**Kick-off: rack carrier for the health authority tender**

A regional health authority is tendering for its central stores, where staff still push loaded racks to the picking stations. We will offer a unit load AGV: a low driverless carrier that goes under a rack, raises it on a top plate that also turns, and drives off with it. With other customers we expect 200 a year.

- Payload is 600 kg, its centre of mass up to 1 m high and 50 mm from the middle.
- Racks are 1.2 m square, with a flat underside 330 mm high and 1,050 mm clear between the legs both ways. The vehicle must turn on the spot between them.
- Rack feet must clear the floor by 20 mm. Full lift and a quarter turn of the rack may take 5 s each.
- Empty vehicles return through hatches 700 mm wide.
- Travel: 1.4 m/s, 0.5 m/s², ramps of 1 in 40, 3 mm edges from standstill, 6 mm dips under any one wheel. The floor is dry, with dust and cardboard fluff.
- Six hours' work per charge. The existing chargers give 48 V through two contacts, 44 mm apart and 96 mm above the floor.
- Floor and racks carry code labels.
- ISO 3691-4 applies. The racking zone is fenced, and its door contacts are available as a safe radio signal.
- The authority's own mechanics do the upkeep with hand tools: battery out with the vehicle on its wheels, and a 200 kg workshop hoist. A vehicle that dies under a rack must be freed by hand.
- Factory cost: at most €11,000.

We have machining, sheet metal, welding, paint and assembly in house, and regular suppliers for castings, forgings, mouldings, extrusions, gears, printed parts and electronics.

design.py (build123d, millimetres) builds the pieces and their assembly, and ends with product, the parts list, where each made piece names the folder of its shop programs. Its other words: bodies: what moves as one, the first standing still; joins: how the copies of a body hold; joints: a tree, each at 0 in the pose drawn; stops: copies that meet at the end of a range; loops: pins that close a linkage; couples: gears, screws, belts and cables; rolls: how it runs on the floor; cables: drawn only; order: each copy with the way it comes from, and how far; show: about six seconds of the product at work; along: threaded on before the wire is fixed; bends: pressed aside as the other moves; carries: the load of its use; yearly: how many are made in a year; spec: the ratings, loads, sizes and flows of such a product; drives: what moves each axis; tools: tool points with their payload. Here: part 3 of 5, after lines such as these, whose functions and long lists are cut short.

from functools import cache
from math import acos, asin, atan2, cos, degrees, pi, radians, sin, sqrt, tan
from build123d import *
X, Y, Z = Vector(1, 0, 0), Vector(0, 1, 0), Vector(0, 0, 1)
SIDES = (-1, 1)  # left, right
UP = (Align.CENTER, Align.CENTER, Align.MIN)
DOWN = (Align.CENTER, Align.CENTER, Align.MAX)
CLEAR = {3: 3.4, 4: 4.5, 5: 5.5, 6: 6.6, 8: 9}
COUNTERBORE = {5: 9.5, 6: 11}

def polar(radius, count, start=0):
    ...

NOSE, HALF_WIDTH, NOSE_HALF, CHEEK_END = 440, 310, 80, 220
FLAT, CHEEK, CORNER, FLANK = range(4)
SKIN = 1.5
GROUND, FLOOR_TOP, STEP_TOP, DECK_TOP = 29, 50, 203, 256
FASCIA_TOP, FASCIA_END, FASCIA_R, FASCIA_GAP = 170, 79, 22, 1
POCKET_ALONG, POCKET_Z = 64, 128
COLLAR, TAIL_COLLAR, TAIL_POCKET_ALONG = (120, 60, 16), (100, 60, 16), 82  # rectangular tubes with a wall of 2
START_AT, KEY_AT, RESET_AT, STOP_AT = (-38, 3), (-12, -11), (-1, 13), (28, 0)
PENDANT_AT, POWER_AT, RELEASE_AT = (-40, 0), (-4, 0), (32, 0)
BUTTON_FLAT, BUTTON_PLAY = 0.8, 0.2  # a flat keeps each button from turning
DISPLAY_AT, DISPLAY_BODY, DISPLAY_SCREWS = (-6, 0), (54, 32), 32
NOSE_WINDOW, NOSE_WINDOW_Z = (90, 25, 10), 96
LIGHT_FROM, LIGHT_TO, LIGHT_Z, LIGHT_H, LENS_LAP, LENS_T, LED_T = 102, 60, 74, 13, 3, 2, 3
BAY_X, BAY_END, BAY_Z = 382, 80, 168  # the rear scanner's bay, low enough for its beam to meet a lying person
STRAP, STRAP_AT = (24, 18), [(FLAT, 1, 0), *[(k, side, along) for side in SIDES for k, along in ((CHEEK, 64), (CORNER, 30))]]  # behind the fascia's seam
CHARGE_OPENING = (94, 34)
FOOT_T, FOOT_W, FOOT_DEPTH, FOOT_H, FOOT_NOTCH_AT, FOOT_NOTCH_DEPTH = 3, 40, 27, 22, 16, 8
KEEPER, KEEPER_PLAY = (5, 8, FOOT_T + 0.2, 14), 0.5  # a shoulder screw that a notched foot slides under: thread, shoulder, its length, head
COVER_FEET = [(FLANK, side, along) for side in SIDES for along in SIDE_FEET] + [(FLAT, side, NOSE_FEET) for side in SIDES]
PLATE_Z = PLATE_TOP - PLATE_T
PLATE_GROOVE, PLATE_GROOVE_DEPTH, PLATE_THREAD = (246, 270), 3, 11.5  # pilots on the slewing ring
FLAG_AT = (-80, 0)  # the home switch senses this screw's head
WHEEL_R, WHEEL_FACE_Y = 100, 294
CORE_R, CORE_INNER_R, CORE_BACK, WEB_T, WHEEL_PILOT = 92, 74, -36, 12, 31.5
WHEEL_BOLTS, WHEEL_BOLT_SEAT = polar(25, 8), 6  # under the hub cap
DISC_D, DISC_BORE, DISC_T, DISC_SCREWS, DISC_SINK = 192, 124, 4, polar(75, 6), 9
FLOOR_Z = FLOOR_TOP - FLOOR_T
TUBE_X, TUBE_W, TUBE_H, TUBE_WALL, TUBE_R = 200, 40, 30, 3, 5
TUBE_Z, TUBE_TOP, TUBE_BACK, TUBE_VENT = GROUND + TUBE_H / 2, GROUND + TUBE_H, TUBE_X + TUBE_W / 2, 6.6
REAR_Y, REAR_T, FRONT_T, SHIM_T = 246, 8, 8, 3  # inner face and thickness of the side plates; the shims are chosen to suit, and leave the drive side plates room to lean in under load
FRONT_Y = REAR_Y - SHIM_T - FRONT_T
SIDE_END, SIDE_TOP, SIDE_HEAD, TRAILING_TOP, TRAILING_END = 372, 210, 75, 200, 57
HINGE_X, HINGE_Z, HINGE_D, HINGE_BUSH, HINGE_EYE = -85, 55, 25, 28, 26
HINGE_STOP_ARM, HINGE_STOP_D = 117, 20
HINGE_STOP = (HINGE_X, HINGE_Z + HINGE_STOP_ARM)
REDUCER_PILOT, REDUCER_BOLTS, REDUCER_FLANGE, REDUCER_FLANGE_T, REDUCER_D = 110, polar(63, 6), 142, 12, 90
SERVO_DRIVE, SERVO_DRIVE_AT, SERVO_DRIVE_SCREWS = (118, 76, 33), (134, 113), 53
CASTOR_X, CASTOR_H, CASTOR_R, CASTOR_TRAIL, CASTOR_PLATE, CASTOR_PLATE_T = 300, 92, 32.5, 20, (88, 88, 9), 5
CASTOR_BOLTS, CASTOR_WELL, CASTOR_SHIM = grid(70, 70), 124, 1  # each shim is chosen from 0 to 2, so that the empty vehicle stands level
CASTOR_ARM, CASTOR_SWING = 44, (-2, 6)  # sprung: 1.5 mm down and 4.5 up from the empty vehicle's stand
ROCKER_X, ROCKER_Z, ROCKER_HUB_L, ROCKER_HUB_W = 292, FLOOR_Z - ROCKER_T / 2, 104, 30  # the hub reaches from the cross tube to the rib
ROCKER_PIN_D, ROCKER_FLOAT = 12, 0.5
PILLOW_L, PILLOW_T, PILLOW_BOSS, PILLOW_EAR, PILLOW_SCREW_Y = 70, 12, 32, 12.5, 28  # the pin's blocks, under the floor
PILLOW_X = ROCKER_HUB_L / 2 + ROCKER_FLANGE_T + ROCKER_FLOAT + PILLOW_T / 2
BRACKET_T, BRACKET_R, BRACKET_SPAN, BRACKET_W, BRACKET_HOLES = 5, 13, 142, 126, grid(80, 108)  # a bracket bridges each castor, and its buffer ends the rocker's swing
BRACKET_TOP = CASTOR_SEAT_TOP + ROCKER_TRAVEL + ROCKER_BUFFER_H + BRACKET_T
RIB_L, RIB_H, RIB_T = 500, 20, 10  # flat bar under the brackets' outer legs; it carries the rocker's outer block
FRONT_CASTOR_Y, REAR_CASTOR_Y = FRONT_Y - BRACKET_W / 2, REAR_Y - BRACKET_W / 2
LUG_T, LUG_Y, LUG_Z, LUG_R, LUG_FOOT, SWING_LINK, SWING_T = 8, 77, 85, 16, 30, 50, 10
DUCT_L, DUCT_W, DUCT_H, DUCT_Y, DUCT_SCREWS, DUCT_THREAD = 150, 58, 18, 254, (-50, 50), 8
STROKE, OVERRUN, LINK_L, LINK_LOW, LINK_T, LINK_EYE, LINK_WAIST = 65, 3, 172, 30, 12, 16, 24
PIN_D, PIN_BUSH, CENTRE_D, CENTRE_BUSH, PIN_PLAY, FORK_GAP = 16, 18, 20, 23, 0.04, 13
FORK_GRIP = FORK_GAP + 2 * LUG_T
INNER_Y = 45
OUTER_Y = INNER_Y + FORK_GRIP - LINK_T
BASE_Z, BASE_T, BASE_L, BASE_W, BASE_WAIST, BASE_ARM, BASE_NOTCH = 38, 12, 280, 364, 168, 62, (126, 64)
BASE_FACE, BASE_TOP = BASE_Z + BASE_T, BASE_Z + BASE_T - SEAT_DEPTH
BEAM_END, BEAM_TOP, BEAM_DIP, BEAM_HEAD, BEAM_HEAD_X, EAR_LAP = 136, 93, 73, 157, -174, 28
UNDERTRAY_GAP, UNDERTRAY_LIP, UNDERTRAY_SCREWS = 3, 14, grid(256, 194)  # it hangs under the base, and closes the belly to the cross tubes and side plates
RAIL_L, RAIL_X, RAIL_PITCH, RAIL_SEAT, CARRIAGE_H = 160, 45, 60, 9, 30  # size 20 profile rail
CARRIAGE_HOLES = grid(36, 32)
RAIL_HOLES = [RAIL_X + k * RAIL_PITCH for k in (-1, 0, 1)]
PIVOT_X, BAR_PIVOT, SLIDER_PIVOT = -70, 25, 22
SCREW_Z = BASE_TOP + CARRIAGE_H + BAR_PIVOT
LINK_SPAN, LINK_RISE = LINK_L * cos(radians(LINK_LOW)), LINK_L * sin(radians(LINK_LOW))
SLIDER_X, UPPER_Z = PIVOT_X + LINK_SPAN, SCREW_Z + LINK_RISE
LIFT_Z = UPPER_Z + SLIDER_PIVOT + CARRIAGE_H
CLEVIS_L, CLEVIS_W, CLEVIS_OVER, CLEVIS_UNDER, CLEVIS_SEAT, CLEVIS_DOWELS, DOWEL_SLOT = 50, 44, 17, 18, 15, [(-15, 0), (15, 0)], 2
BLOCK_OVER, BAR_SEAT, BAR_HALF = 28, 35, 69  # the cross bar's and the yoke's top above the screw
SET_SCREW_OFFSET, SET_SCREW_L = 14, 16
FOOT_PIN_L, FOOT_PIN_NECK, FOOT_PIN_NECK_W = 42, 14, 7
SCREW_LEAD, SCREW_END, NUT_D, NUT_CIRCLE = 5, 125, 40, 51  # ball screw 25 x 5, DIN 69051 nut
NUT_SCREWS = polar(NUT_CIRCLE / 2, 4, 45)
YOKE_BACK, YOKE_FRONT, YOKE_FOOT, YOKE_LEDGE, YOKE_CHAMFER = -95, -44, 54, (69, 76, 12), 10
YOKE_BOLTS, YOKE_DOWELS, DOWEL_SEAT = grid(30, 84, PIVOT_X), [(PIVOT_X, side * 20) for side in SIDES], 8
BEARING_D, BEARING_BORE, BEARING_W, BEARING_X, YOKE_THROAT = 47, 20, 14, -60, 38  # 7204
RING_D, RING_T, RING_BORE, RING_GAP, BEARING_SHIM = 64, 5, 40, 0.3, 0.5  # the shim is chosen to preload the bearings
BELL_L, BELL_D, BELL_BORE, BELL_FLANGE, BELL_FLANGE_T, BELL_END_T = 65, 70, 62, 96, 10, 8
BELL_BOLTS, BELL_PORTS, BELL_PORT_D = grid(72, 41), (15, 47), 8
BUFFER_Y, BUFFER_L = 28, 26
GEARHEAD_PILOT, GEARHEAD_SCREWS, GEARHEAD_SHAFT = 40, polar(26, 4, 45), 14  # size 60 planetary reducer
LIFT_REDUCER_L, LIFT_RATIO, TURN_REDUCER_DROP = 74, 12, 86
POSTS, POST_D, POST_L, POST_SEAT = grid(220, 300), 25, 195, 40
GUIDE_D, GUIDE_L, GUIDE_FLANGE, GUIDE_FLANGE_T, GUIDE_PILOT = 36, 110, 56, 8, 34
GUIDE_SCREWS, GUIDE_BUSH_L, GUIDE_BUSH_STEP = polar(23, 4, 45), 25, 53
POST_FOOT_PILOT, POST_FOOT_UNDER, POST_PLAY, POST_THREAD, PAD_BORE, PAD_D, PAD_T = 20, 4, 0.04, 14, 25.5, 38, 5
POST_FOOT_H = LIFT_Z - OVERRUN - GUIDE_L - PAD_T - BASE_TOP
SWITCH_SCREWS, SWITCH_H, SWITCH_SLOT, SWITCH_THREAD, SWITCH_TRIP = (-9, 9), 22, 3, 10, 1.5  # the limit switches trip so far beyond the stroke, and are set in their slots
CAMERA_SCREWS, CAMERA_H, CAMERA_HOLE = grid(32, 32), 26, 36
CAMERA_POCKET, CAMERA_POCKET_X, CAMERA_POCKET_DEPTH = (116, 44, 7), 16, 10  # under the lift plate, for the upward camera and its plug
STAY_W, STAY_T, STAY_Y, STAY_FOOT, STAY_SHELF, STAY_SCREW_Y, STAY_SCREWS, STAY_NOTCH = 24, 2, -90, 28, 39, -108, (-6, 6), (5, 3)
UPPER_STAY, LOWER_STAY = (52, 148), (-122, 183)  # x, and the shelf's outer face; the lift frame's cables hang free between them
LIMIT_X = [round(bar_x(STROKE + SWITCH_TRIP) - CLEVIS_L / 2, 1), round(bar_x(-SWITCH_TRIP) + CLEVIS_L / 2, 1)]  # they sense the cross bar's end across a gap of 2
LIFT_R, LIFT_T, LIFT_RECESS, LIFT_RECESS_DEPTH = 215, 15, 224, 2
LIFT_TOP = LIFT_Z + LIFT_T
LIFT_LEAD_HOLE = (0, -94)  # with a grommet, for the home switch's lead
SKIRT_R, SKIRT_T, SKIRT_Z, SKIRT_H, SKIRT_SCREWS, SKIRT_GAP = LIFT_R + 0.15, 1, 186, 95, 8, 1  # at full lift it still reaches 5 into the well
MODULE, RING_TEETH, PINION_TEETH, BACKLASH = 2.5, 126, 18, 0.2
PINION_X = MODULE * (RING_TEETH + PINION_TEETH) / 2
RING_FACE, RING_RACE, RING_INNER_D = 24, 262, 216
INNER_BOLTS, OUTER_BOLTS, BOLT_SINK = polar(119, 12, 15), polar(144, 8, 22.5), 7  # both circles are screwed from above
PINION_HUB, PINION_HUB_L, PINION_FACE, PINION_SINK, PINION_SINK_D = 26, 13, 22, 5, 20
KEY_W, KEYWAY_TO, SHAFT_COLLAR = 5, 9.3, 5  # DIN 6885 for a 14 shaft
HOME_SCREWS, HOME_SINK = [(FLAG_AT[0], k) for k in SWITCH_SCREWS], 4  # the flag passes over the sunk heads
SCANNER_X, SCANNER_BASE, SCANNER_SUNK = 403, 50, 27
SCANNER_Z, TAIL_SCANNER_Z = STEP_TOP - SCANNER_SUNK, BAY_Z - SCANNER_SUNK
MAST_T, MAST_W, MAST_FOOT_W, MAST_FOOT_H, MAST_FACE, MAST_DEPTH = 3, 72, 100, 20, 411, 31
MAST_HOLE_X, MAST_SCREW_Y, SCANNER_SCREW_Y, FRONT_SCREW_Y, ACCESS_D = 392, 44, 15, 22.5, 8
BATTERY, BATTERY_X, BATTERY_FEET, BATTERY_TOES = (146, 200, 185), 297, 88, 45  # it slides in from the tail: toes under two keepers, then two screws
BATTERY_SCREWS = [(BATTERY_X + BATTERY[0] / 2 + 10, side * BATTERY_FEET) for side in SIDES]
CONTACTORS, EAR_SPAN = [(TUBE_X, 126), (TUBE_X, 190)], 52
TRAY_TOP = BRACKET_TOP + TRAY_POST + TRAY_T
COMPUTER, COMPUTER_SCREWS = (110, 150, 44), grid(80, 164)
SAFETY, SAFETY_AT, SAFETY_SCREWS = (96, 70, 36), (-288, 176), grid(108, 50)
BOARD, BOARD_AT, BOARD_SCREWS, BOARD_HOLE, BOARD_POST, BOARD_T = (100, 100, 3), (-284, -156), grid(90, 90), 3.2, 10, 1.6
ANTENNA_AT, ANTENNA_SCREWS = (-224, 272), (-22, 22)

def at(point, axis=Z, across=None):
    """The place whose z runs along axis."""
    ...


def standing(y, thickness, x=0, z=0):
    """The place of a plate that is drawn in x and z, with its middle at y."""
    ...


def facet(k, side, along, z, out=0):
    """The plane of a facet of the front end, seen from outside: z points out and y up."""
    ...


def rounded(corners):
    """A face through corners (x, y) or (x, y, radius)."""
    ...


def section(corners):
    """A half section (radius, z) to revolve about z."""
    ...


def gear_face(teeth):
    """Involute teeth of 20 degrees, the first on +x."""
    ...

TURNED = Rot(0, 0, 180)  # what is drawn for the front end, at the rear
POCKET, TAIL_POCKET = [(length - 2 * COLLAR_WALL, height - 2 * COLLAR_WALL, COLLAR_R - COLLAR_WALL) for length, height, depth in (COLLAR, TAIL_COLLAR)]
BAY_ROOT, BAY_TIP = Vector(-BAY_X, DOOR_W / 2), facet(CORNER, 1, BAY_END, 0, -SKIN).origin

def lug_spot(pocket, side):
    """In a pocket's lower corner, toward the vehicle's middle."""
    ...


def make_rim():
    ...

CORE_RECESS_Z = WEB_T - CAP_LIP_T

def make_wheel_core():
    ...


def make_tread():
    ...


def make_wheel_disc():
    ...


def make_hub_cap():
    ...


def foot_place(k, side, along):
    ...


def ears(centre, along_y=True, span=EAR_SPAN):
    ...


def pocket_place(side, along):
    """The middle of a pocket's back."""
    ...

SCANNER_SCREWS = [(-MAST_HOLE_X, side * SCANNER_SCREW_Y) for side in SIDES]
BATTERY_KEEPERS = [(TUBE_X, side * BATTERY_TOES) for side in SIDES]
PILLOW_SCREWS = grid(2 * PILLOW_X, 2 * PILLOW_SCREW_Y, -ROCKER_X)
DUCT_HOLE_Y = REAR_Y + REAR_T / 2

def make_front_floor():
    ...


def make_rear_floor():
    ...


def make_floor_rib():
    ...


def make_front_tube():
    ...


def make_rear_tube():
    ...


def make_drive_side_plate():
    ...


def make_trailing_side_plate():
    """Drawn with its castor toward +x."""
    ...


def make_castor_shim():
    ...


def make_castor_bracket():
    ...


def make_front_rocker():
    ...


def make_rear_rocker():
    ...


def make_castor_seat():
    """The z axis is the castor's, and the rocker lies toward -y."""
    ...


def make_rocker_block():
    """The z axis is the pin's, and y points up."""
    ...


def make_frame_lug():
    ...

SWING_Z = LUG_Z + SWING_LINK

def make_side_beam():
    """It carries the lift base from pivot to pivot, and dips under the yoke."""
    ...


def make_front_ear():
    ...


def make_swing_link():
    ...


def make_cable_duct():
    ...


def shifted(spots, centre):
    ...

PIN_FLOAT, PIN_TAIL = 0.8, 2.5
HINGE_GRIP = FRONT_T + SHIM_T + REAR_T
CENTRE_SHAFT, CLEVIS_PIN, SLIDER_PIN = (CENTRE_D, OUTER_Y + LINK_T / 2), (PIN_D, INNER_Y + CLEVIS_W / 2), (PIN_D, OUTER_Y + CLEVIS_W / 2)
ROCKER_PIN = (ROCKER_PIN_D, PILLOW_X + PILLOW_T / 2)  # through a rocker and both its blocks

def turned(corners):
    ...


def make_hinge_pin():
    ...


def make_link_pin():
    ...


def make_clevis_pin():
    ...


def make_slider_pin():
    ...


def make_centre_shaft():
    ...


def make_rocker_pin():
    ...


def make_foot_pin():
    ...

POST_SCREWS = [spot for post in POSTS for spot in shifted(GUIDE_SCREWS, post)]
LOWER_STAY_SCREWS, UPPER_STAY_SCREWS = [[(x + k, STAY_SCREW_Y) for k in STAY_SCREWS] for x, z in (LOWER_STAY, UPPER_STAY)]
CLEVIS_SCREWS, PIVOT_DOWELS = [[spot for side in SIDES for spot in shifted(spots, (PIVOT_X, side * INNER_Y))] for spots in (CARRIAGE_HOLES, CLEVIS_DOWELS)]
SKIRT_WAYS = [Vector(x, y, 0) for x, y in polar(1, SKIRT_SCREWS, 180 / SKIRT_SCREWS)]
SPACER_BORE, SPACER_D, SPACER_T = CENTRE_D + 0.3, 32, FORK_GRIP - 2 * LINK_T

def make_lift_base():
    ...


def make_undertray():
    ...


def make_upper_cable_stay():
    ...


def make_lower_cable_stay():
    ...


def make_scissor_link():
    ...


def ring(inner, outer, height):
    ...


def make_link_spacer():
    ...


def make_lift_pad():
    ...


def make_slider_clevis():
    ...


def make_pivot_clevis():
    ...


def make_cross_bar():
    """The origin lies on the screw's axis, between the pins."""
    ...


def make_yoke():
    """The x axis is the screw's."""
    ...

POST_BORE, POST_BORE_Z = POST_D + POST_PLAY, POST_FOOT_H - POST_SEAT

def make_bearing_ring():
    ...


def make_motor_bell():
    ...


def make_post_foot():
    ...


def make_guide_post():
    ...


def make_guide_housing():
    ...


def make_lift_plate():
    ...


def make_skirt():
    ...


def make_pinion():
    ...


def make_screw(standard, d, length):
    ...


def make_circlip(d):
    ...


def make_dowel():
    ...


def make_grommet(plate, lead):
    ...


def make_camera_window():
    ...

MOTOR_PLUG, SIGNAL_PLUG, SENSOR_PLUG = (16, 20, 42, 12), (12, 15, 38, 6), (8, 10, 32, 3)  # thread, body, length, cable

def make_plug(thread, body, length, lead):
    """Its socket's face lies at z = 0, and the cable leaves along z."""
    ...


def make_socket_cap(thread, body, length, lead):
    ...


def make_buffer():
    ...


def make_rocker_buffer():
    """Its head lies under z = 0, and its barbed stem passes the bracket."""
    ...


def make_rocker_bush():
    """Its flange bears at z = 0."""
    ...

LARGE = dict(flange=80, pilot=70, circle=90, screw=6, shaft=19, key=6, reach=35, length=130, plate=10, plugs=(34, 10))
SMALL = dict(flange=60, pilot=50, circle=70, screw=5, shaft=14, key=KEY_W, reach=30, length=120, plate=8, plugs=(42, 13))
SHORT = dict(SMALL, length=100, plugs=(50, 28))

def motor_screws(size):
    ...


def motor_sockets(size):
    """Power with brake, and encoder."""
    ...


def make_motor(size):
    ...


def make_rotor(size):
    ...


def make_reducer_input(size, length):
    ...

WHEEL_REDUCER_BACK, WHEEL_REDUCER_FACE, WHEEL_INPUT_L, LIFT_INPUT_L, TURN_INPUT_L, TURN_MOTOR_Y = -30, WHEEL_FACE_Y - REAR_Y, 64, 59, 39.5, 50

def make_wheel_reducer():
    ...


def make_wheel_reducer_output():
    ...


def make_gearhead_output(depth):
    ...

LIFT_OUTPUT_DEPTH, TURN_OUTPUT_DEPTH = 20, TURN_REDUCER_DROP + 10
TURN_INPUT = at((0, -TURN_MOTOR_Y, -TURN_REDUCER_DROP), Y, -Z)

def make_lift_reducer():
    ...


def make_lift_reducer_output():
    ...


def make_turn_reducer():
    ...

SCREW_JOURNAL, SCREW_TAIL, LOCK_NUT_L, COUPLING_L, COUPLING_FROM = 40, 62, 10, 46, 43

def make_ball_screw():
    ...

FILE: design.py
def make_ball_nut():
    with BuildPart() as nut:
        with BuildSketch():
            Circle(31)
            Rectangle(62, 48, mode=Mode.INTERSECT)
        extrude(amount=10)
        Cylinder(NUT_D / 2 - 0.01, 41, align=DOWN)
        Hole(25 / 2)
        with Locations(*NUT_SCREWS, *polar(NUT_CIRCLE / 2, 2)):  # the flange pushes, so four of its six holes are used
            Hole(CLEAR[6] / 2)
    return nut.part


def make_bearing_outer():
    return turned([(19.5, 0), (23.5, 0, 1), (23.5, BEARING_W, 1), (19.5, BEARING_W), (19.5, 10), (18, 10), (18, 4), (19.5, 4)])


def make_bearing_inner():
    return turned([(10, 0), (14.5, 0), (14.5, 0.5), (19.45, 0.5), (19.45, 3.95), (17.95, 3.95), (17.95, 10.05), (19.45, 10.05), (19.45, BEARING_W - 0.5), (14.5, BEARING_W - 0.5), (14.5, BEARING_W), (10, BEARING_W)])


def make_lock_nut():
    with BuildPart() as nut:
        revolve(section([(10, 0), (14, 0), (16, -2), (16, -LOCK_NUT_L), (10, -LOCK_NUT_L)]), Axis.Z)
        with PolarLocations(16, 4):
            Box(4, 4, 2 * LOCK_NUT_L, mode=Mode.SUBTRACT)
    return nut.part


def make_coupling():
    with BuildPart() as coupling:
        revolve(section([(7, 0), (20, 0), (20, -15), (18, -15), (18, 15 - COUPLING_L), (20, 15 - COUPLING_L), (20, -COUPLING_L), (7, -COUPLING_L)]), Axis.Z)
        Box(KEYWAY_TO, KEY_W, COUPLING_L, align=(Align.MIN, Align.CENTER, Align.MAX), mode=Mode.SUBTRACT)
        with Locations((-20, 0, -7), (-20, 0, 7 - COUPLING_L)):
            Box(28, 1, 14, mode=Mode.SUBTRACT)
    return coupling.part


def rail_section(play):
    w, waist, h = 10 + play, 7.3 + play, 17.5
    half = [(w, -play), (w, 8), (waist, 10), (waist, 12), (w, 14), (w, h - 1 + play), (w - 1, h + play)]
    return Plane.YZ * rounded(half + [(-y, z) for y, z in half[::-1]])


def make_rail():
    with BuildPart() as rail:
        extrude(rail_section(0), RAIL_L / 2, both=True)
        with Locations(*[(x - RAIL_X, 0, 17.5) for x in RAIL_HOLES]):
            CounterBoreHole(3, COUNTERBORE[5] / 2, 17.5 - RAIL_SEAT)
    return rail.part


def make_carriage():
    with BuildPart() as carriage:
        with Locations((0, 0, 4.6)):
            Box(50.5, 44, CARRIAGE_H - 4.6, align=UP)
            Box(77.5, 42.5, 24, align=UP)
        extrude(rail_section(0.05), 40, both=True, mode=Mode.SUBTRACT)
        with Locations(*[(x, y, CARRIAGE_H) for x, y in CARRIAGE_HOLES]):
            Hole(5 / 2, 6.5)
    return carriage.part


RING_RISE = PLATE_Z - LIFT_TOP  # the slewing ring stands on z = 0


def race(r):
    return [(r, 12), (r + 4, 16), (r, 20)]

def make_slewing_inner():
    r = RING_RACE / 2 - 0.05
    with BuildPart() as inner:
        revolve(section([(RING_INNER_D / 2, 0.5 - LIFT_RECESS_DEPTH), (LIFT_RECESS / 2 - 0.03, 0.5 - LIFT_RECESS_DEPTH), (LIFT_RECESS / 2 - 0.03, 0), (r, 0), *race(r), (r, RING_RISE - 3), (RING_INNER_D / 2, RING_RISE - 3)]), Axis.Z)
        with Locations(*[(x, y, RING_RISE - 3) for x, y in INNER_BOLTS]):
            CounterBoreHole(CLEAR[6] / 2, COUNTERBORE[6] / 2, BOLT_SINK)
    return inner.part


def make_slewing_gear():
    r = RING_RACE / 2
    with BuildPart() as gear:
        extrude(Plane.XY.offset(RING_RISE) * gear_face(RING_TEETH), RING_FACE, dir=-Z)
        with Locations((0, 0, RING_RISE)):
            Cylinder(PLATE_GROOVE[1] / 2 - 0.03, 2, align=UP)
        revolve(section([(0, 0), (r, 0), *race(r), (r, RING_RISE + 2), (0, RING_RISE + 2)]), Axis.Z, mode=Mode.SUBTRACT)
        with Locations(*[(x, y, RING_RISE) for x, y in OUTER_BOLTS]):
            Hole(6 / 2, 15)
    return gear.part


# Sprung twin-wheel castor: its plate's top lies at z = 0, and the wheels trail toward +x on an arm whose lever presses a polyurethane spring
CASTOR_AXLE = (CASTOR_TRAIL, 0, CASTOR_R - CASTOR_H)
CASTOR_PIVOT = (CASTOR_TRAIL - CASTOR_ARM, 0, CASTOR_AXLE[2])
CASTOR_SPRING_AT, CASTOR_SPRING_L = (-49, 0, -37), 20


def make_castor_plate():
    with BuildPart() as plate:
        with BuildSketch():
            RectangleRounded(*CASTOR_PLATE)
        extrude(amount=-CASTOR_PLATE_T)
        Cylinder(28, 12, align=DOWN)
        revolve(section([(0, -12), (15, -12), (15, -8), (20, -8), (20, -3), (0, -3)]), Axis.Z, mode=Mode.SUBTRACT)
        with Locations(*CASTOR_BOLTS):
            Hole(CLEAR[8] / 2)
    return plate.part


def make_castor_fork():
    (x, y, z), wall = CASTOR_PIVOT, CASTOR_SPRING_AT[0]
    with BuildPart() as fork:
        revolve(section([(0, -20), (28, -20), (28, -12.05), (14.95, -12.05), (14.95, -7.95), (19.95, -7.95), (19.95, -3.05), (0, -3.05)]), Axis.Z)
        extrude(Plane.XZ * rounded([(wall - 5, -21), (-26, -21), (-26, -14), (-14, -14), (-14, z - 10, 8), (x - 10, z - 10, 8), (wall - 5, -50)]), 16, both=True)
        with Locations((wall, 0, -25)):
            Box(CASTOR_ARM, 23, CASTOR_H, align=(Align.MIN, Align.CENTER, Align.MAX), mode=Mode.SUBTRACT)
        with Locations(at(CASTOR_PIVOT, Y)):
            Hole(5.05)
    return fork.part


def make_castor_arm():
    (x, y, z), lever = CASTOR_PIVOT, CASTOR_SPRING_AT[0] + CASTOR_SPRING_L
    with BuildPart() as arm:
        extrude(Plane.XZ * rounded([(x - 9, z - 10, 8), (CASTOR_TRAIL + 11, z - 10, 8), (CASTOR_TRAIL + 11, z + 10, 8), (x + 12, z + 12, 4), (x + 4, -28), (lever, -28), (lever, z + 14), (x - 9, z + 8)]), 5, both=True)
        with Locations(at(CASTOR_PIVOT, Y)):
            Cylinder(8, 22.8)
            Cylinder(5, 32)
        with Locations(at(CASTOR_AXLE, Y)):
            Hole(6.05)
    return arm.part


def make_castor_spring():
    return turned([(0, 0), (11, 0), (11, 8), (7, CASTOR_SPRING_L + 0.3), (0, CASTOR_SPRING_L + 0.3)])


def make_castor_wheels():
    half = [(6, 5.2), (CASTOR_R, 5.2, 2), (CASTOR_R, 27, 2), (22, 27), (21, 25), (0, 25)]
    return turned(half + [(r, -z, *more) for r, z, *more in half[::-1]])


# Bought electrics. Each stands on z = 0, and its sockets are listed by the middle of their faces
def socket_boss(x, y, z, axis, d):
    with BuildPart() as boss:
        with Locations(at((x, y, z), axis)):
            Cylinder(d / 2, 12, align=DOWN)
    return boss.part


def case(size, sockets, holes=(), screw=4, flange=None, flange_t=3):
    """A box on a mounting flange; sockets: (x, y, z, axis, diameter)."""
    with BuildPart() as unit:
        Box(*size, align=UP)
        fillet(unit.edges().filter_by(Axis.Z), 2)
        if flange:
            with BuildSketch():
                RectangleRounded(*flange, 3)
            extrude(amount=flange_t)
        for socket in sockets:
            add(socket_boss(*socket))
        if holes:
            with Locations(*holes):
                Hole(CLEAR[screw] / 2)
    return unit.part


def on_top(size, spots, d=13):
    return [(x, y, size[2] + 10, Z, d) for x, y in spots]


DRIVE_CASE = (SERVO_DRIVE[0] - 22, *SERVO_DRIVE[1:])
DRIVE_SOCKETS = [(x, SERVO_DRIVE[1] / 2 + 10, z, Y, 12) for z in (24, 9) for x in (-32, 0, 32)] + on_top(DRIVE_CASE, [(x, y) for y in (-13, 17) for x in (-36, 0, 36)], 12)
DRIVE_SOCKETS[6:9:2] = on_top(DRIVE_CASE, [(x, -13) for x in (-36, 36)], MOTOR_PLUG[0])  # the motor plugs in at either end
BATTERY_SOCKETS = [(x, side * (BATTERY[1] / 2 + 10), 154, Y * side, d) for side, d, row in ((-1, 12, (3, 27, 51)), (1, 18, (-47, 3))) for x in row] + [(BATTERY[0] / 2 + 10, 74, NOSE_WINDOW_Z - FLOOR_TOP, X, 16)]
BLOCK_CASE, CONVERTER_CASE, UNIT_FOOT = (90, 94, 30), (90, 94, 32), 5
BLOCK_SOCKETS = on_top(BLOCK_CASE, [(x, y) for y in (-24, 24) for x in (-32, 0, 32)], 16)
CONVERTER_SOCKETS = on_top(CONVERTER_CASE, [(8, -24), (32, -24)])
COMPUTER_SOCKETS = on_top(COMPUTER, [(x, y) for x in (-39, -19) for y in (-60, -36, -12, 12, 36, 60)])
SAFETY_SOCKETS = [(-SAFETY[0] / 2 - 10, y, 24, -X, 8) for y in (-15, -5, 5, 15)] + on_top(SAFETY, [(x, y) for x in range(-24, 41, 16) for y in (-24, 0, 24)][1:], 11)
CONTACTOR_CASE, FUSE_CASE, IMU_CASE, SOUNDER_CASE = (36, 40, 44), (42, 24, 18), (40, 40, 18), (40, 40, 26)
PRECHARGE_CASE, CHOPPER_CASE, RELAY_CASE = (40, 22, 20), (96, 24, 50), (40, 36, 30)
CONTACTOR_SOCKETS = on_top(CONTACTOR_CASE, [(7, -10), (7, 10)], 11) + on_top(CONTACTOR_CASE, [(-9, -9), (-9, 9)], 8)  # poles; coil with mirror contact; tabs on both poles
FUSE_SOCKETS = on_top(FUSE_CASE, [(-12, 0), (12, 0)], 11)
PRECHARGE_SOCKETS, CHOPPER_SOCKETS = on_top(PRECHARGE_CASE, [(0, 0)], 8), on_top(CHOPPER_CASE, [(-32, 0)], 12)
RELAY_SOCKETS = on_top(RELAY_CASE, [(x, y) for x in (-12, 0, 12) for y in (-12, 0, 12)], 8)
SOUNDER_SOCKETS, IMU_SOCKETS = on_top(SOUNDER_CASE, [(0, -8)], 8), on_top(IMU_CASE, [(0, 8)], 8)
SCANNER_SOCKETS = [(15, side * (SCANNER_BASE / 2 - 4), 12, Y * side, 10) for side in SIDES]
MAST_UNIT_SOCKET, CAMERA_SOCKET, SWITCH_SOCKET, ANTENNA_SOCKET = (50, 0, 9, X, 12), (24, 0, CAMERA_H / 2, X, 11), (21, 0, 12, X, SENSOR_PLUG[0]), (0, 14, 14, Y, 8)


def ear_case(size, sockets, along_y=True, span=EAR_SPAN):
    return case(size, sockets, ears((0, 0), along_y, span), flange=(16, span + 10) if along_y else (span + 10, 16))


def power_unit(size, sockets):
    """A case on four feet, which clear the buffer's stem."""
    with BuildPart() as unit:
        add(case(size, sockets, flange=(94, 122)))
        with Locations(*BRACKET_HOLES):
            Cylinder(6, UNIT_FOOT, align=DOWN)
            Hole(CLEAR[5] / 2)
    return unit.part


def make_servo_drive():
    return case(DRIVE_CASE, DRIVE_SOCKETS, [(k * SERVO_DRIVE_SCREWS, 0) for k in SIDES], flange=SERVO_DRIVE[:2], flange_t=4)


def make_battery():
    screws, toes = shifted(BATTERY_SCREWS, (-BATTERY_X, 0)), shifted(BATTERY_KEEPERS, (-BATTERY_X, 0))
    with BuildPart() as battery:
        add(case(BATTERY, BATTERY_SOCKETS))
        with BuildSketch():
            with Locations(*shifted(screws, (-5, 0))):
                RectangleRounded(24, 20, 3)
        extrude(amount=4)
        with BuildSketch(Plane.XY.offset(TUBE_TOP - FLOOR_TOP)):
            with Locations(*shifted(toes, (10, 0))):
                RectangleRounded(36, 20, 3)
            with Locations(*shifted(toes, (KEEPER_PLAY - FOOT_NOTCH_DEPTH, 0))):
                SlotCenterToCenter(2 * FOOT_NOTCH_DEPTH, KEEPER[1] + KEEPER_PLAY, mode=Mode.SUBTRACT)
        extrude(amount=FOOT_T)
        with Locations(*screws):
            Hole(CLEAR[6] / 2, 4)
    return battery.part


def make_computer():
    with BuildPart() as computer:
        add(case(COMPUTER, COMPUTER_SOCKETS, COMPUTER_SCREWS, flange=(COMPUTER[0] - 10, COMPUTER[1] + 26)))
        with Locations(*[(x, 0, COMPUTER[2]) for x in range(0, 50, 8)]):
            Box(4, COMPUTER[1], 16, mode=Mode.SUBTRACT)  # fins
    return computer.part


def make_scanner():
    """Scanner with a base of 50 square; its head has a blue cap."""
    with BuildPart() as scanner:
        with BuildSketch():
            RectangleRounded(SCANNER_BASE, SCANNER_BASE, 6)
        extrude(amount=31)
        chamfer(scanner.edges().group_by(Axis.Z)[-1], 1)
        with Locations((0, 0, 31)):
            Cone(22, 20.5, 37, align=UP)
        with Locations(*shifted(SCANNER_SCREWS, (SCANNER_X, 0))):
            Hole(3 / 2, 7)
        for *spot, axis, d in SCANNER_SOCKETS:
            with Locations(at(spot, axis)):
                Cylinder(d / 2, 5, align=UP, mode=Mode.SUBTRACT)
    return scanner.part


def make_scanner_cap():
    return turned([(0, 68), (20.5, 68), (20.5, 70, 1), (0, 70)])


def front_unit(length, height, depth, radius):
    """What is screwed to a mast's web, and faces +z."""
    with BuildPart() as unit:
        with BuildSketch():
            RectangleRounded(length, height, radius)
        extrude(amount=depth)
        with GridLocations(2 * FRONT_SCREW_Y, 0, 2, 1):
            Hole(4 / 2, 8)
        add(socket_boss(*MAST_UNIT_SOCKET))
    return unit.part


def make_depth_camera():
    with BuildPart() as camera:
        add(front_unit(*NOSE_WINDOW[:2], 24, NOSE_WINDOW[2]))
        with Locations(*[(x, 0, 24) for x in (-30, -12, 14, 30)]):
            Hole(4, 1)
    return camera.part


CONTACT, CONTACT_X, CONTACT_Z = (32, 20, 6), 22, NOSE - MAST_FACE - 4


def make_charge_block():
    with BuildPart() as block:
        add(front_unit(CHARGE_OPENING[0] - 4, CHARGE_OPENING[1] - 4, NOSE - MAST_FACE, 3))
        with Locations(*[(side * CONTACT_X, 0, CONTACT_Z) for side in SIDES]):
            add(make_charge_contact(), mode=Mode.SUBTRACT)
    return block.part


def make_charge_contact():
    with BuildPart() as contact:
        Box(*CONTACT, align=UP)
        Box(CONTACT[0] + 4, CONTACT[1] + 4, 1.5, align=UP)
    return contact.part


def make_code_camera():
    """Stands on z = 0 and looks along z either way up; its socket points to +x."""
    with BuildPart() as camera:
        with Locations((-9, 0)):
            Box(58, 40, CAMERA_H, align=UP)
        fillet(camera.edges().filter_by(Axis.Z), 3)
        with Locations(*CAMERA_SCREWS):
            Hole(3 / 2)
        with Locations((0, 0, CAMERA_H)):
            CounterBoreHole(6, 13, 1, depth=4)  # lens in its ring light
        add(socket_boss(*CAMERA_SOCKET))
    return camera.part


def make_proximity_switch():
    with BuildPart() as switch:
        add(case((28, 12, SWITCH_H), [SWITCH_SOCKET]))
        with BuildSketch():
            with Locations(*[(k, 0) for k in SWITCH_SCREWS]):
                SlotCenterToCenter(SWITCH_SLOT, CLEAR[3])
        extrude(amount=SWITCH_H, mode=Mode.SUBTRACT)
    return switch.part


def make_home_switch():
    with BuildPart() as switch:
        add(make_proximity_switch())
        with BuildSketch(Plane.XY.offset(SWITCH_H)):
            with Locations(*[(k, 0) for k in SWITCH_SCREWS]):
                SlotCenterToCenter(SWITCH_SLOT, 6)
        extrude(amount=-HOME_SINK, mode=Mode.SUBTRACT)
    return switch.part


def make_antenna():
    return case((32, 12, 100), [ANTENNA_SOCKET], [(x, 0) for x in ANTENNA_SCREWS], flange=(56, 16))


def make_display():
    with BuildPart() as display:
        with BuildSketch():
            RectangleRounded(72, 40, 3)
        extrude(amount=7)
        with Locations((0, 0, 7)):
            Box(50, 28, 1, mode=Mode.SUBTRACT)
        with BuildSketch():
            RectangleRounded(*DISPLAY_BODY, 1)
        extrude(amount=-14)
        Cylinder(5, 20, align=DOWN)
        with GridLocations(2 * DISPLAY_SCREWS, 0, 2, 1):
            Hole(3 / 2, 5.5)
    return display.part


BUTTON_DEPTH, STOP_RISE, STOP_TRAVEL = 30, 22, 4


def flatted(d, corners):
    """A panel part with a flat on its thread."""
    with BuildPart() as part:
        revolve(section(corners), Axis.Z)
        with Locations((0, d / 2 - BUTTON_FLAT, 0)):
            Box(d, d, BUTTON_DEPTH, align=(Align.CENTER, Align.MIN, Align.MAX), mode=Mode.SUBTRACT)
    return part.part


def make_button(d, core=0):
    """A stainless panel part: its head seats at z = 0. core: the depth of a key way or a socket in its face."""
    head, face = d / 2 + 1.5, d / 2 - 2.5 - core / 2
    return flatted(d, [(0, -BUTTON_DEPTH), (d / 2 - 1, -BUTTON_DEPTH), (d / 2 - 1, -14), (d / 2, -14), (d / 2, 0), (head, 0), (head, 2), (head - 1, 3), (face + 0.5, 3), (face + 0.5, 2 - core), (face, 2 - core),
                       (face, 3.3 - core), (0, 3.3 - core)])


def make_panel_nut(d):
    with BuildPart() as nut:
        Cylinder(d / 2 + 2.5, 3.5, align=DOWN)
        Hole(d / 2)
        with PolarLocations(d / 2 + 2.5, 4):
            Box(2, 2, 7, mode=Mode.SUBTRACT)
    return nut.part


def make_stop_body():
    return flatted(16, [(0, -BUTTON_DEPTH), (7, -BUTTON_DEPTH), (7, -10), (8, -10), (8, 0), (10, 0), (10, 4, 1), (6.1, 4), (6.1, -6), (0, -6)])


def make_stop_head():
    return turned([(0, STOP_TRAVEL - 6), (6, STOP_TRAVEL - 6), (6, 4 + STOP_TRAVEL), (14, 4 + STOP_TRAVEL, 1), (14, STOP_RISE, 4), (0, STOP_RISE)])


# Places
HERE = Location()
ENDS = (HERE, TURNED)  # front, rear
FORK = [(FORK_GAP + LUG_T) / 2 * k for k in SIDES]
CASTORS = [Pos(end * CASTOR_X, side * y, CASTOR_H) for end, y in ((-1, FRONT_CASTOR_Y), (1, REAR_CASTOR_Y)) for side in SIDES]
CASTOR_SEATS = [place * Pos(0, 0, -CASTOR_H) * way for place, way in zip(CASTORS, 2 * (TURNED, HERE))]
ROCKERS = [end * Pos(-ROCKER_X, 0, ROCKER_Z) for end in ENDS]
REDUCERS = [at((0, side * REAR_Y, WHEEL_R), Y * side, -X * side) for side in SIDES]
WHEEL_MOTORS = [place * Pos(0, 0, WHEEL_REDUCER_BACK) * Rot(0, 0, 90 * side) for place, side in zip(REDUCERS, SIDES)]  # plugs toward the tail
WHEELS = [place * Pos(0, 0, WHEEL_REDUCER_FACE) for place in REDUCERS]
SERVO_DRIVES = [at((end * SERVO_DRIVE_AT[0], side * y, SERVO_DRIVE_AT[1]), -Y * side, X * side) for end, y in ((-1, FRONT_Y), (1, REAR_Y)) for side in SIDES]
HINGE_PINS = [at((HINGE_X, side * (REAR_Y + REAR_T), HINGE_Z), Y * side) for side in SIDES]
HINGE_STOPS = [at((HINGE_STOP[0], side * REAR_Y, HINGE_STOP[1]), -Y * side) for side in SIDES]
CHASSIS_PIVOTS = [(TUBE_X, LUG_Z, FORK_GAP), (-TUBE_X, LUG_Z, FORK_GAP), (-TUBE_X, SWING_Z, LINK_T)]
CROSS_X, CROSS_Z = PIVOT_X + LINK_SPAN / 2, SCREW_Z + LINK_RISE / 2
LINK_PINS = [at((x, side * (LUG_Y + gap / 2 + LUG_T), z), Y * side) for x, z, gap in CHASSIS_PIVOTS for side in SIDES]
SHAFTS = [at((CROSS_X, 0, CROSS_Z), Y), at((PIVOT_X, 0, UPPER_Z), Y), at((SLIDER_X, 0, UPPER_Z), Y)]
SHAFT_CLIPS = [at(place.position + Y * side * (half + PIN_FLOAT / 2 + 0.05), -Y * side) for place, (d, half) in zip(SHAFTS, (CENTRE_SHAFT, CLEVIS_PIN, SLIDER_PIN)) for side in SIDES]
BEAMS = [standing(side * LUG_Y, LINK_T) for side in SIDES]
FOOT_PINS = [(x, side * y) for x, y in ((PIVOT_X, OUTER_Y), (SLIDER_X, INNER_Y)) for side in SIDES]
LINKS = [standing(side * y, LINK_T, CROSS_X, CROSS_Z) * Rot(0, 0, way * LINK_LOW) for y, way in ((OUTER_Y, 1), (INNER_Y, -1)) for side in SIDES]
SWING_LINKS = [standing(side * LUG_Y, SWING_T, -TUBE_X, LUG_Z + SWING_LINK / 2) for side in SIDES]
RAILS = [Pos(RAIL_X, side * INNER_Y, BASE_TOP) for side in SIDES] + [at((RAIL_X, side * OUTER_Y, LIFT_Z), -Z, X) for side in SIDES]
CARRIAGES = [place * Pos(SLIDER_X - RAIL_X, 0, 0) for place in RAILS]
SLIDER_CLEVISES = [place * Pos(0, 0, CARRIAGE_H) for place in CARRIAGES[2:]]
PIVOT_CLEVISES = [at((PIVOT_X, side * INNER_Y, LIFT_Z), -Z, X) for side in SIDES]
BALL_SCREW = at((BEARING_X, 0, SCREW_Z), X, -Z)
BALL_NUT = at((SLIDER_X + CLEVIS_L / 2, 0, SCREW_Z), X, Y)
BELL = at((YOKE_BACK, 0, SCREW_Z), -X, -Y)
LIFT_REDUCER = at((YOKE_BACK - BELL_L, 0, SCREW_Z), X, -Z)
TURN_REDUCER = Pos(PINION_X, 0, LIFT_Z)
TURN_SHAFT = TURN_REDUCER * Rot(0, 0, 180 / PINION_TEETH)
SMALL_MOTORS = [LIFT_REDUCER * Pos(0, 0, -LIFT_REDUCER_L), TURN_REDUCER * TURN_INPUT]
PINION_SEAT = SHAFT_COLLAR + PINION_HUB_L + PINION_FACE - PINION_SINK
RECESS_Z = LIFT_TOP - LIFT_RECESS_DEPTH
CODE_CAMERAS = [at((0, 0, BASE_TOP + CAMERA_H), -Z, X), at((0, 0, LIFT_Z + CAMERA_POCKET_DEPTH - CAMERA_H), Z, X)]
SWITCHES = [at((x, LUG_Y, BEAM_TOP), Z, X) for x in LIMIT_X] + [at((*FLAG_AT, RECESS_Z), Z, -Y)]
PANELS = [end * pocket_place(side, along) for end, along in zip(ENDS, (POCKET_ALONG, TAIL_POCKET_ALONG)) for side in SIDES]
POCKET_LUGS = [place * Pos(*lug_spot(pocket, side)) for place, pocket, side in zip(PANELS, (POCKET, POCKET, TAIL_POCKET, TAIL_POCKET), 2 * SIDES)]
BUTTONS = [PANELS[0] * Pos(*START_AT), PANELS[1] * Pos(*POWER_AT), PANELS[1] * Pos(*RELEASE_AT), PANELS[0] * Pos(*KEY_AT)]
SMALL_BUTTONS = [PANELS[0] * Pos(*RESET_AT), PANELS[1] * Pos(*PENDANT_AT), PANELS[0] * Pos(*STOP_AT), PANELS[2]]
STOPS, DISPLAY = SMALL_BUTTONS[2:], PANELS[3] * Pos(*DISPLAY_AT)
LIGHTS = (HERE, Pos(0, 0, 2 * LIGHT_Z) * Rot(180, 0, 0))
MAST_TOPS = [end * Pos(0, 0, z) for end, z in zip(ENDS, (SCANNER_Z, TAIL_SCANNER_Z))]
SCANNERS = [place * Pos(-SCANNER_X, 0, 0) for place in MAST_TOPS]
MAST_UNITS = [end * facet(FLAT, 1, 0, NOSE_WINDOW_Z, MAST_FACE - NOSE).location for end in ENDS]
CONVERTER, FUSE_BLOCK = [place * Pos(0, 0, BRACKET_TOP - CASTOR_H + UNIT_FOOT) for place in CASTORS[2:]]
ANTENNAS = [at((ANTENNA_AT[0], side * ANTENNA_AT[1], FLOOR_TOP), Z, X * side) for side in SIDES]
BOARD_PLACE = Pos(*BOARD_AT, TRAY_TOP + BOARD_POST)
FLIP = Rot(180, 0, 0)
RIBS = [at((end * (CASTOR_X + (BRACKET_SPAN - BRACKET_T) / 2), 0, FLOOR_Z - RIB_H / 2), Y, X) for end in SIDES]
FEET = [end * foot_place(*foot) for end in ENDS for foot in COVER_FEET]
STRAPS = [facet(*spot, FASCIA_TOP + FASCIA_GAP / 2, -2 * SKIN).location for spot in STRAP_AT]
TAIL_RISER = at((BAY_ROOT + BAY_TIP) / 2, (BAY_TIP - BAY_ROOT).cross(Z), BAY_TIP - BAY_ROOT)
TAIL_RISERS = [TURNED * Pos(0, 0, (BAY_Z + DECK_TOP - SKIN) / 2) * way * TAIL_RISER for way in (HERE, FLIP)]


def sockets(place, listed):
    return [Axis((place * Pos(x, y, z)).position, (place * at((0, 0, 0), axis)).z_axis.direction) for x, y, z, axis, *size in listed]


def socket(place, listed):
    return sockets(place, [listed])[0]


DRIVE_S = [sockets(place, [(way * x, *rest) for x, *rest in DRIVE_SOCKETS]) for place, way in zip(SERVO_DRIVES, (1, -1, -1, 1))]  # each row from the hinge outward
TURN_S, LIFT_S, LEFT_S, RIGHT_S = DRIVE_S
MOTOR_S = [sockets(place, motor_sockets(size)) for place, size in zip(WHEEL_MOTORS + SMALL_MOTORS, (LARGE, LARGE, SMALL, SHORT))]
SWITCH_S = [socket(place, SWITCH_SOCKET) for place in SWITCHES]
MOTOR_PLUGS, SIGNAL_PLUGS, SENSOR_PLUGS, LARGE_CAPS, SMALL_CAPS = [[at(mouth.position, mouth.direction) for mouth in mouths] for mouths in (
    [drive[8] for drive in DRIVE_S] + [motor[0] for motor in MOTOR_S],
    [TURN_S[11], TURN_S[10], LIFT_S[11], LIFT_S[10], LIFT_S[7], LEFT_S[10], RIGHT_S[10]] + [motor[1] for motor in MOTOR_S],
    SWITCH_S,
    [drive[6] for drive in DRIVE_S],
    [TURN_S[7], TURN_S[9], LIFT_S[9]] + [drive[k] for drive in (LEFT_S, RIGHT_S) for k in (7, 9, 11)])]


def spread(places, spots, z=0, flip=False):
    """The places of screws: a pattern on each of the places, heads up its z or, flipped, down."""
    return [place * Pos(x, y, z) * (FLIP if flip else HERE) for place in places for x, y in spots]


def cap_screw(d, length):
    return make_screw("ISO4762", d, length)


def button_screw(d, length):
    return make_screw("ISO7380", d, length)


def copies(piece, places):
    return [place * piece for place in places]


def behind(places, depth):
    return [place * Pos(0, 0, -depth) for place in places]


if __name__ == "__main__":
    assembly = Compound(children=[
        Pos(0, 0, FLOOR_Z) * make_front_floor(),  # Front floor-1
        TURNED * Pos(0, 0, FLOOR_Z) * make_rear_floor(),  # Rear floor-1
        *copies(make_rim(), ENDS),  # Rim
        *copies(make_floor_rib(), RIBS),  # Floor rib
        at((-TUBE_X, 0, TUBE_Z), Y, X) * make_front_tube(),  # Front tube-1
        at((TUBE_X, 0, TUBE_Z), Y, X) * make_rear_tube(),  # Rear tube-1
        *copies(make_drive_side_plate(), [standing(side * (REAR_Y + REAR_T / 2), REAR_T) for side in SIDES]),  # Drive side plate
        *copies(make_trailing_side_plate(), [TURNED * standing(-side * (FRONT_Y + FRONT_T / 2), FRONT_T) for side in SIDES]),  # Trailing side plate
        *copies(make_castor_bracket(), behind(CASTORS, CASTOR_H)),  # Castor bracket
        *copies(make_frame_lug(), [standing(side * LUG_Y + y, LUG_T, end * TUBE_X) for end in SIDES for side in SIDES for y in FORK]),  # Frame lug
        *copies(make_rocker_buffer(), spread(CASTORS, [(0, 0)], BRACKET_TOP - BRACKET_T - CASTOR_H)),  # Rocker buffer
        ROCKERS[0] * make_front_rocker(),  # Front rocker-1
        ROCKERS[1] * make_rear_rocker(),  # Rear rocker-1
        *copies(make_castor_seat(), CASTOR_SEATS),  # Castor seat
        *copies(make_rocker_bush(), [place * at(X * end * ROCKER_HUB_L / 2, X * end) for place in ROCKERS for end in SIDES]),  # Rocker bush
        *copies(make_rocker_pin(), [at(place.position, X) for place in ROCKERS]),  # Rocker pin
        *copies(make_circlip(ROCKER_PIN_D), [place * at(X * end * (ROCKER_PIN[1] + PIN_FLOAT / 2 + 0.05), -X * end, -Y * end) for place in ROCKERS for end in SIDES]),  # Rocker circlip
        *copies(make_rocker_block(), [place * at(X * (end * PILLOW_X - PILLOW_T / 2), X, Y) for place in ROCKERS for end in SIDES]),  # Rocker block
        *copies(cap_screw(4, 16), spread(ENDS, PILLOW_SCREWS, FLOOR_Z - PILLOW_EAR, True)),  # Rocker block screw
        *copies(make_castor_shim(), CASTORS),  # Castor shim
        *copies(make_castor_plate(), CASTORS),  # Castor plate
        *copies(make_castor_fork(), CASTORS),  # Castor fork
        *copies(make_castor_arm(), CASTORS),  # Castor arm
        *copies(make_castor_spring(), [place * at(CASTOR_SPRING_AT, X) for place in CASTORS]),  # Castor spring
        *copies(make_castor_wheels(), [place * at(CASTOR_AXLE, Y) for place in CASTORS]),  # Castor wheel
        *copies(button_screw(8, 16), spread(CASTORS, CASTOR_BOLTS, -CASTOR_PLATE_T, True)),  # Castor screw
        *copies(make_hinge_pin(), HINGE_PINS),  # Hinge pin
        *copies(ring(HINGE_D, HINGE_BUSH, FRONT_T), behind(HINGE_PINS, HINGE_GRIP)),  # Hinge bush
        *copies(ring(HINGE_D + 0.1, 35, SHIM_T), behind(HINGE_PINS, REAR_T + SHIM_T)),  # Hinge shim
        *copies(make_circlip(HINGE_D), behind(HINGE_PINS, HINGE_GRIP + PIN_FLOAT + 0.05)),  # Hinge circlip
        *copies(ring(8.2, HINGE_STOP_D, 12), HINGE_STOPS),  # Hinge buffer
        *copies(cap_screw(8, 20), behind(HINGE_STOPS, -12)),  # Hinge buffer screw
        *copies(make_cable_duct(), [at((0, side * DUCT_Y, SIDE_TOP), Z, X * side) for side in SIDES]),  # Cable duct
        *copies(button_screw(4, 8), [Pos(x, side * DUCT_HOLE_Y, SIDE_TOP + SKIN) for side in SIDES for x in DUCT_SCREWS]),  # Duct screw

        *copies(make_wheel_reducer(), REDUCERS),  # Wheel reducer
        *copies(make_reducer_input(LARGE, WHEEL_INPUT_L), WHEEL_MOTORS),  # Wheel reducer input
        *copies(make_wheel_reducer_output(), REDUCERS),  # Wheel reducer output
        *copies(cap_screw(8, 20), spread(REDUCERS, REDUCER_BOLTS, REAR_T + REDUCER_FLANGE_T)),  # Reducer screw
        *copies(make_motor(LARGE), WHEEL_MOTORS),  # Wheel motor
        *copies(make_rotor(LARGE), WHEEL_MOTORS),  # Wheel motor rotor
        *copies(cap_screw(6, 20), spread(WHEEL_MOTORS, motor_screws(LARGE), -LARGE["plate"], True)),  # Wheel motor screw
        *copies(make_wheel_core(), WHEELS),  # Wheel core
        *copies(make_tread(), WHEELS),  # Tread
        *copies(cap_screw(6, 16), spread(WHEELS, WHEEL_BOLTS, WHEEL_BOLT_SEAT)),  # Wheel screw

        *copies(make_hub_cap(), behind(WHEELS, -CORE_RECESS_Z)),  # Hub cap
        *copies(make_wheel_disc(), behind(WHEELS, -WEB_T)),  # Wheel disc
        *copies(make_screw("ISO10642", 4, 12), spread(WHEELS, DISC_SCREWS, WEB_T + DISC_T)),  # Disc screw
        *copies(make_servo_drive(), SERVO_DRIVES),  # Servo drive
        *copies(cap_screw(4, 12), spread(SERVO_DRIVES, [(k * SERVO_DRIVE_SCREWS, 0) for k in SIDES], 4)),  # Servo drive screw
        *copies(make_plug(*MOTOR_PLUG), MOTOR_PLUGS),  # Motor plug
        *copies(make_plug(*SIGNAL_PLUG), SIGNAL_PLUGS),  # Signal plug
        *copies(make_plug(*SENSOR_PLUG), SENSOR_PLUGS),  # Sensor plug
        *copies(make_socket_cap(*MOTOR_PLUG), LARGE_CAPS),  # Large socket cap
        *copies(make_socket_cap(*SIGNAL_PLUG), SMALL_CAPS),  # Small socket cap

        Pos(0, 0, BASE_Z) * make_lift_base(),  # Lift base-1
        *copies(make_side_beam(), BEAMS),  # Side beam
        *copies(make_front_ear(), [standing(side * LUG_Y + k * (LINK_T + LUG_T) / 2, LUG_T) for side in SIDES for k in SIDES]),  # Front ear
        *copies(make_swing_link(), SWING_LINKS),  # Swing link
        *copies(ring(PIN_D, PIN_BUSH, LINK_T), spread(BEAMS, [(TUBE_X, LUG_Z)])),  # Chassis bush
        *copies(ring(PIN_D, PIN_BUSH, SWING_T), spread(SWING_LINKS, [(0, k * SWING_LINK / 2) for k in SIDES])),  # Swing bush
        *copies(make_link_pin(), LINK_PINS),  # Link pin
        SHAFTS[0] * make_centre_shaft(),  # Centre shaft-1
        SHAFTS[1] * make_clevis_pin(),  # Clevis pin-1
        SHAFTS[2] * make_slider_pin(),  # Slider pin-1
        *copies(make_circlip(CENTRE_D), SHAFT_CLIPS[:2]),  # Centre circlip
        *copies(make_circlip(PIN_D), behind(LINK_PINS, FORK_GRIP + PIN_FLOAT + 0.05) + SHAFT_CLIPS[2:]),  # Pin circlip
        *copies(make_foot_pin(), [at((x, y, SCREW_Z), Y) for x, y in FOOT_PINS]),  # Foot pin
        *copies(make_screw("ISO4026", 6, SET_SCREW_L), [Pos(x, y - SET_SCREW_OFFSET * y / abs(y), SCREW_Z + FOOT_PIN_NECK / 2 + SET_SCREW_L) for x, y in FOOT_PINS]),  # Pin set screw
        *copies(make_scissor_link(), LINKS),  # Scissor link
        *copies(ring(PIN_D, PIN_BUSH, LINK_T), spread(LINKS, [(k * LINK_L / 2, 0) for k in SIDES])),  # Link bush
        *copies(ring(CENTRE_D, CENTRE_BUSH, LINK_T), LINKS),  # Centre bush
        *copies(make_link_spacer(), [standing(side * (INNER_Y + OUTER_Y) / 2, SPACER_T, CROSS_X, CROSS_Z) for side in SIDES]),  # Link spacer
        *copies(make_rail(), RAILS),  # Rail
        *copies(make_carriage(), CARRIAGES),  # Carriage
        *copies(cap_screw(5, 20), spread(RAILS, [(x - RAIL_X, 0) for x in RAIL_HOLES], RAIL_SEAT)),  # Rail screw
        Pos(SLIDER_X, 0, SCREW_Z) * make_cross_bar(),  # Cross bar-1
        *copies(cap_screw(5, 40), spread(CARRIAGES[:2], CARRIAGE_HOLES, CARRIAGE_H + BAR_SEAT)),  # Cross bar screw
        Pos(0, 0, SCREW_Z) * make_yoke(),  # Yoke-1
        *copies(make_dowel(), spread([HERE], YOKE_DOWELS, BASE_TOP - DOWEL_SEAT)),  # Yoke dowel
        *copies(button_screw(8, 25), spread([HERE], YOKE_BOLTS, BASE_Z, True)),  # Yoke screw
        *copies(make_buffer(), [at((YOKE_FRONT, side * BUFFER_Y, SCREW_Z), X) for side in SIDES]),  # Lift buffer
        BALL_SCREW * make_ball_screw(),  # Ball screw-1
        BALL_NUT * make_ball_nut(),  # Ball nut-1
        *copies(cap_screw(6, 20), spread([BALL_NUT], NUT_SCREWS, 10)),  # Ball nut screw
        *copies(make_bearing_outer(), [BALL_SCREW * Pos(0, 0, -k * BEARING_W) for k in (1, 2)]),  # Bearing outer ring
        *copies(make_bearing_inner(), [BALL_SCREW * Pos(0, 0, -k * BEARING_W) for k in (1, 2)]),  # Bearing inner ring
        BALL_SCREW * Pos(0, 0, -2 * BEARING_W) * make_lock_nut(),  # Lock nut-1
        BALL_SCREW * Pos(0, 0, -COUPLING_FROM) * make_coupling(),  # Coupling-1
        BALL_SCREW * Pos(0, 0, -2 * BEARING_W - BEARING_SHIM) * ring(37, BEARING_D - 0.1, BEARING_SHIM),  # Bearing shim-1
        BELL * make_bearing_ring(),  # Bearing clamp ring-1
        BELL * make_motor_bell(),  # Motor bell-1
        *copies(cap_screw(6, 20), spread([BELL], BELL_BOLTS, BELL_FLANGE_T)),  # Bell screw
        LIFT_REDUCER * make_lift_reducer(),  # Lift reducer-1
        SMALL_MOTORS[0] * make_reducer_input(SMALL, LIFT_INPUT_L),  # Lift reducer input-1
        LIFT_REDUCER * make_lift_reducer_output(),  # Lift reducer output-1
        *copies(cap_screw(5, 16), spread([LIFT_REDUCER, TURN_REDUCER], GEARHEAD_SCREWS, BELL_END_T)),  # Gearhead screw
        SMALL_MOTORS[0] * make_motor(SMALL),  # Lift motor-1
        SMALL_MOTORS[0] * make_rotor(SMALL),  # Lift motor rotor-1
        *copies(cap_screw(5, 16), spread(SMALL_MOTORS, motor_screws(SMALL), -SMALL["plate"], True)),  # Motor screw
        *copies(make_post_foot(), spread([HERE], POSTS, BASE_TOP)),  # Post foot
        *copies(make_guide_post(), spread([HERE], POSTS, BASE_TOP + POST_BORE_Z)),  # Guide post
        *copies(cap_screw(8, 50), spread([HERE], POSTS, BASE_TOP - POST_FOOT_UNDER, True)),  # Post screw
        *copies(make_lift_pad(), spread([HERE], POSTS, BASE_TOP + POST_FOOT_H)),  # Lift pad
        *copies(cap_screw(5, 20), spread([HERE], POST_SCREWS, BASE_TOP + GUIDE_FLANGE_T) + spread([HERE], POST_SCREWS, LIFT_Z - GUIDE_FLANGE_T, True)),  # Guide screw
        *copies(make_code_camera(), CODE_CAMERAS),  # Code camera
        *copies(button_screw(3, 20), spread([HERE], CAMERA_SCREWS, BASE_Z, True) + spread([HERE], CAMERA_SCREWS, RECESS_Z)),  # Camera screw
        *copies(make_proximity_switch(), SWITCHES[:2]),  # Limit switch
        SWITCHES[2] * make_home_switch(),  # Home switch-1
        *copies(cap_screw(3, 30), spread([*SWITCHES[:2], *behind(SWITCHES[2:], HOME_SINK)], [(k, 0) for k in SWITCH_SCREWS], SWITCH_H)),  # Switch screw
        Pos(LOWER_STAY[0], STAY_Y, BASE_FACE) * make_lower_cable_stay(),  # Lower cable stay-1
        Pos(UPPER_STAY[0], STAY_Y, LIFT_Z) * Rot(0, 180, 0) * make_upper_cable_stay(),  # Upper cable stay-1
        *copies(button_screw(4, 10), spread([HERE], LOWER_STAY_SCREWS, BASE_FACE + STAY_T) + spread([HERE], UPPER_STAY_SCREWS, LIFT_Z - STAY_T, True)),  # Stay screw
        Pos(0, 0, BASE_Z - SKIN) * make_undertray(),  # Undertray-1
        *copies(button_screw(5, 10), spread([HERE], UNDERTRAY_SCREWS, BASE_Z - SKIN, True)),  # Undertray screw

        Pos(0, 0, LIFT_Z) * make_lift_plate(),  # Lift plate-1
        Pos(0, 0, LIFT_Z + CAMERA_POCKET_DEPTH) * make_camera_window(),  # Camera window-1
        Pos(*LIFT_LEAD_HOLE, LIFT_Z) * make_grommet(LIFT_T - LIFT_RECESS_DEPTH, 3),  # Lead grommet-1
        *copies(make_guide_housing(), spread([HERE], POSTS, LIFT_Z)),  # Guide housing
        *copies(ring(POST_D + 0.05, HINGE_BUSH, GUIDE_BUSH_L), spread([Pos(0, 0, k * GUIDE_BUSH_STEP) for k in (0, 1)], POSTS, LIFT_Z - GUIDE_L + 1)),  # Guide bush
        *copies(make_slider_clevis(), SLIDER_CLEVISES),  # Slider clevis
        *copies(cap_screw(5, 20), spread(SLIDER_CLEVISES, CARRIAGE_HOLES, CLEVIS_SEAT)),  # Slider screw
        *copies(make_pivot_clevis(), PIVOT_CLEVISES),  # Pivot clevis
        *copies(cap_screw(5, 55), spread(PIVOT_CLEVISES, CARRIAGE_HOLES, CLEVIS_SEAT + CARRIAGE_H)),  # Pivot screw
        *copies(make_dowel(), spread([HERE], PIVOT_DOWELS, LIFT_Z + DOWEL_SEAT, True)),  # Clevis dowel
        Pos(0, 0, SKIRT_Z) * make_skirt(),  # Skirt-1
        *copies(button_screw(4, 8), [at(way * (SKIRT_R + SKIRT_T) + Z * (LIFT_Z + LIFT_T / 2), way) for way in SKIRT_WAYS]),  # Skirt screw
        TURN_REDUCER * make_turn_reducer(),  # Turntable reducer-1
        SMALL_MOTORS[1] * make_reducer_input(SMALL, TURN_INPUT_L),  # Turntable reducer input-1
        TURN_SHAFT * make_gearhead_output(TURN_OUTPUT_DEPTH),  # Turntable reducer output-1
        SMALL_MOTORS[1] * make_motor(SHORT),  # Turntable motor-1
        SMALL_MOTORS[1] * make_rotor(SHORT),  # Turntable motor rotor-1
        TURN_SHAFT * Pos(0, 0, SHAFT_COLLAR) * make_pinion(),  # Pinion-1
        TURN_SHAFT * Pos(0, 0, PINION_SEAT) * ring(5.3, 18, 1.2),  # Pinion washer-1
        TURN_SHAFT * Pos(0, 0, PINION_SEAT + 1.2) * button_screw(5, 10),  # Pinion screw-1
        Pos(0, 0, LIFT_TOP) * make_slewing_inner(),  # Slewing ring inner-1
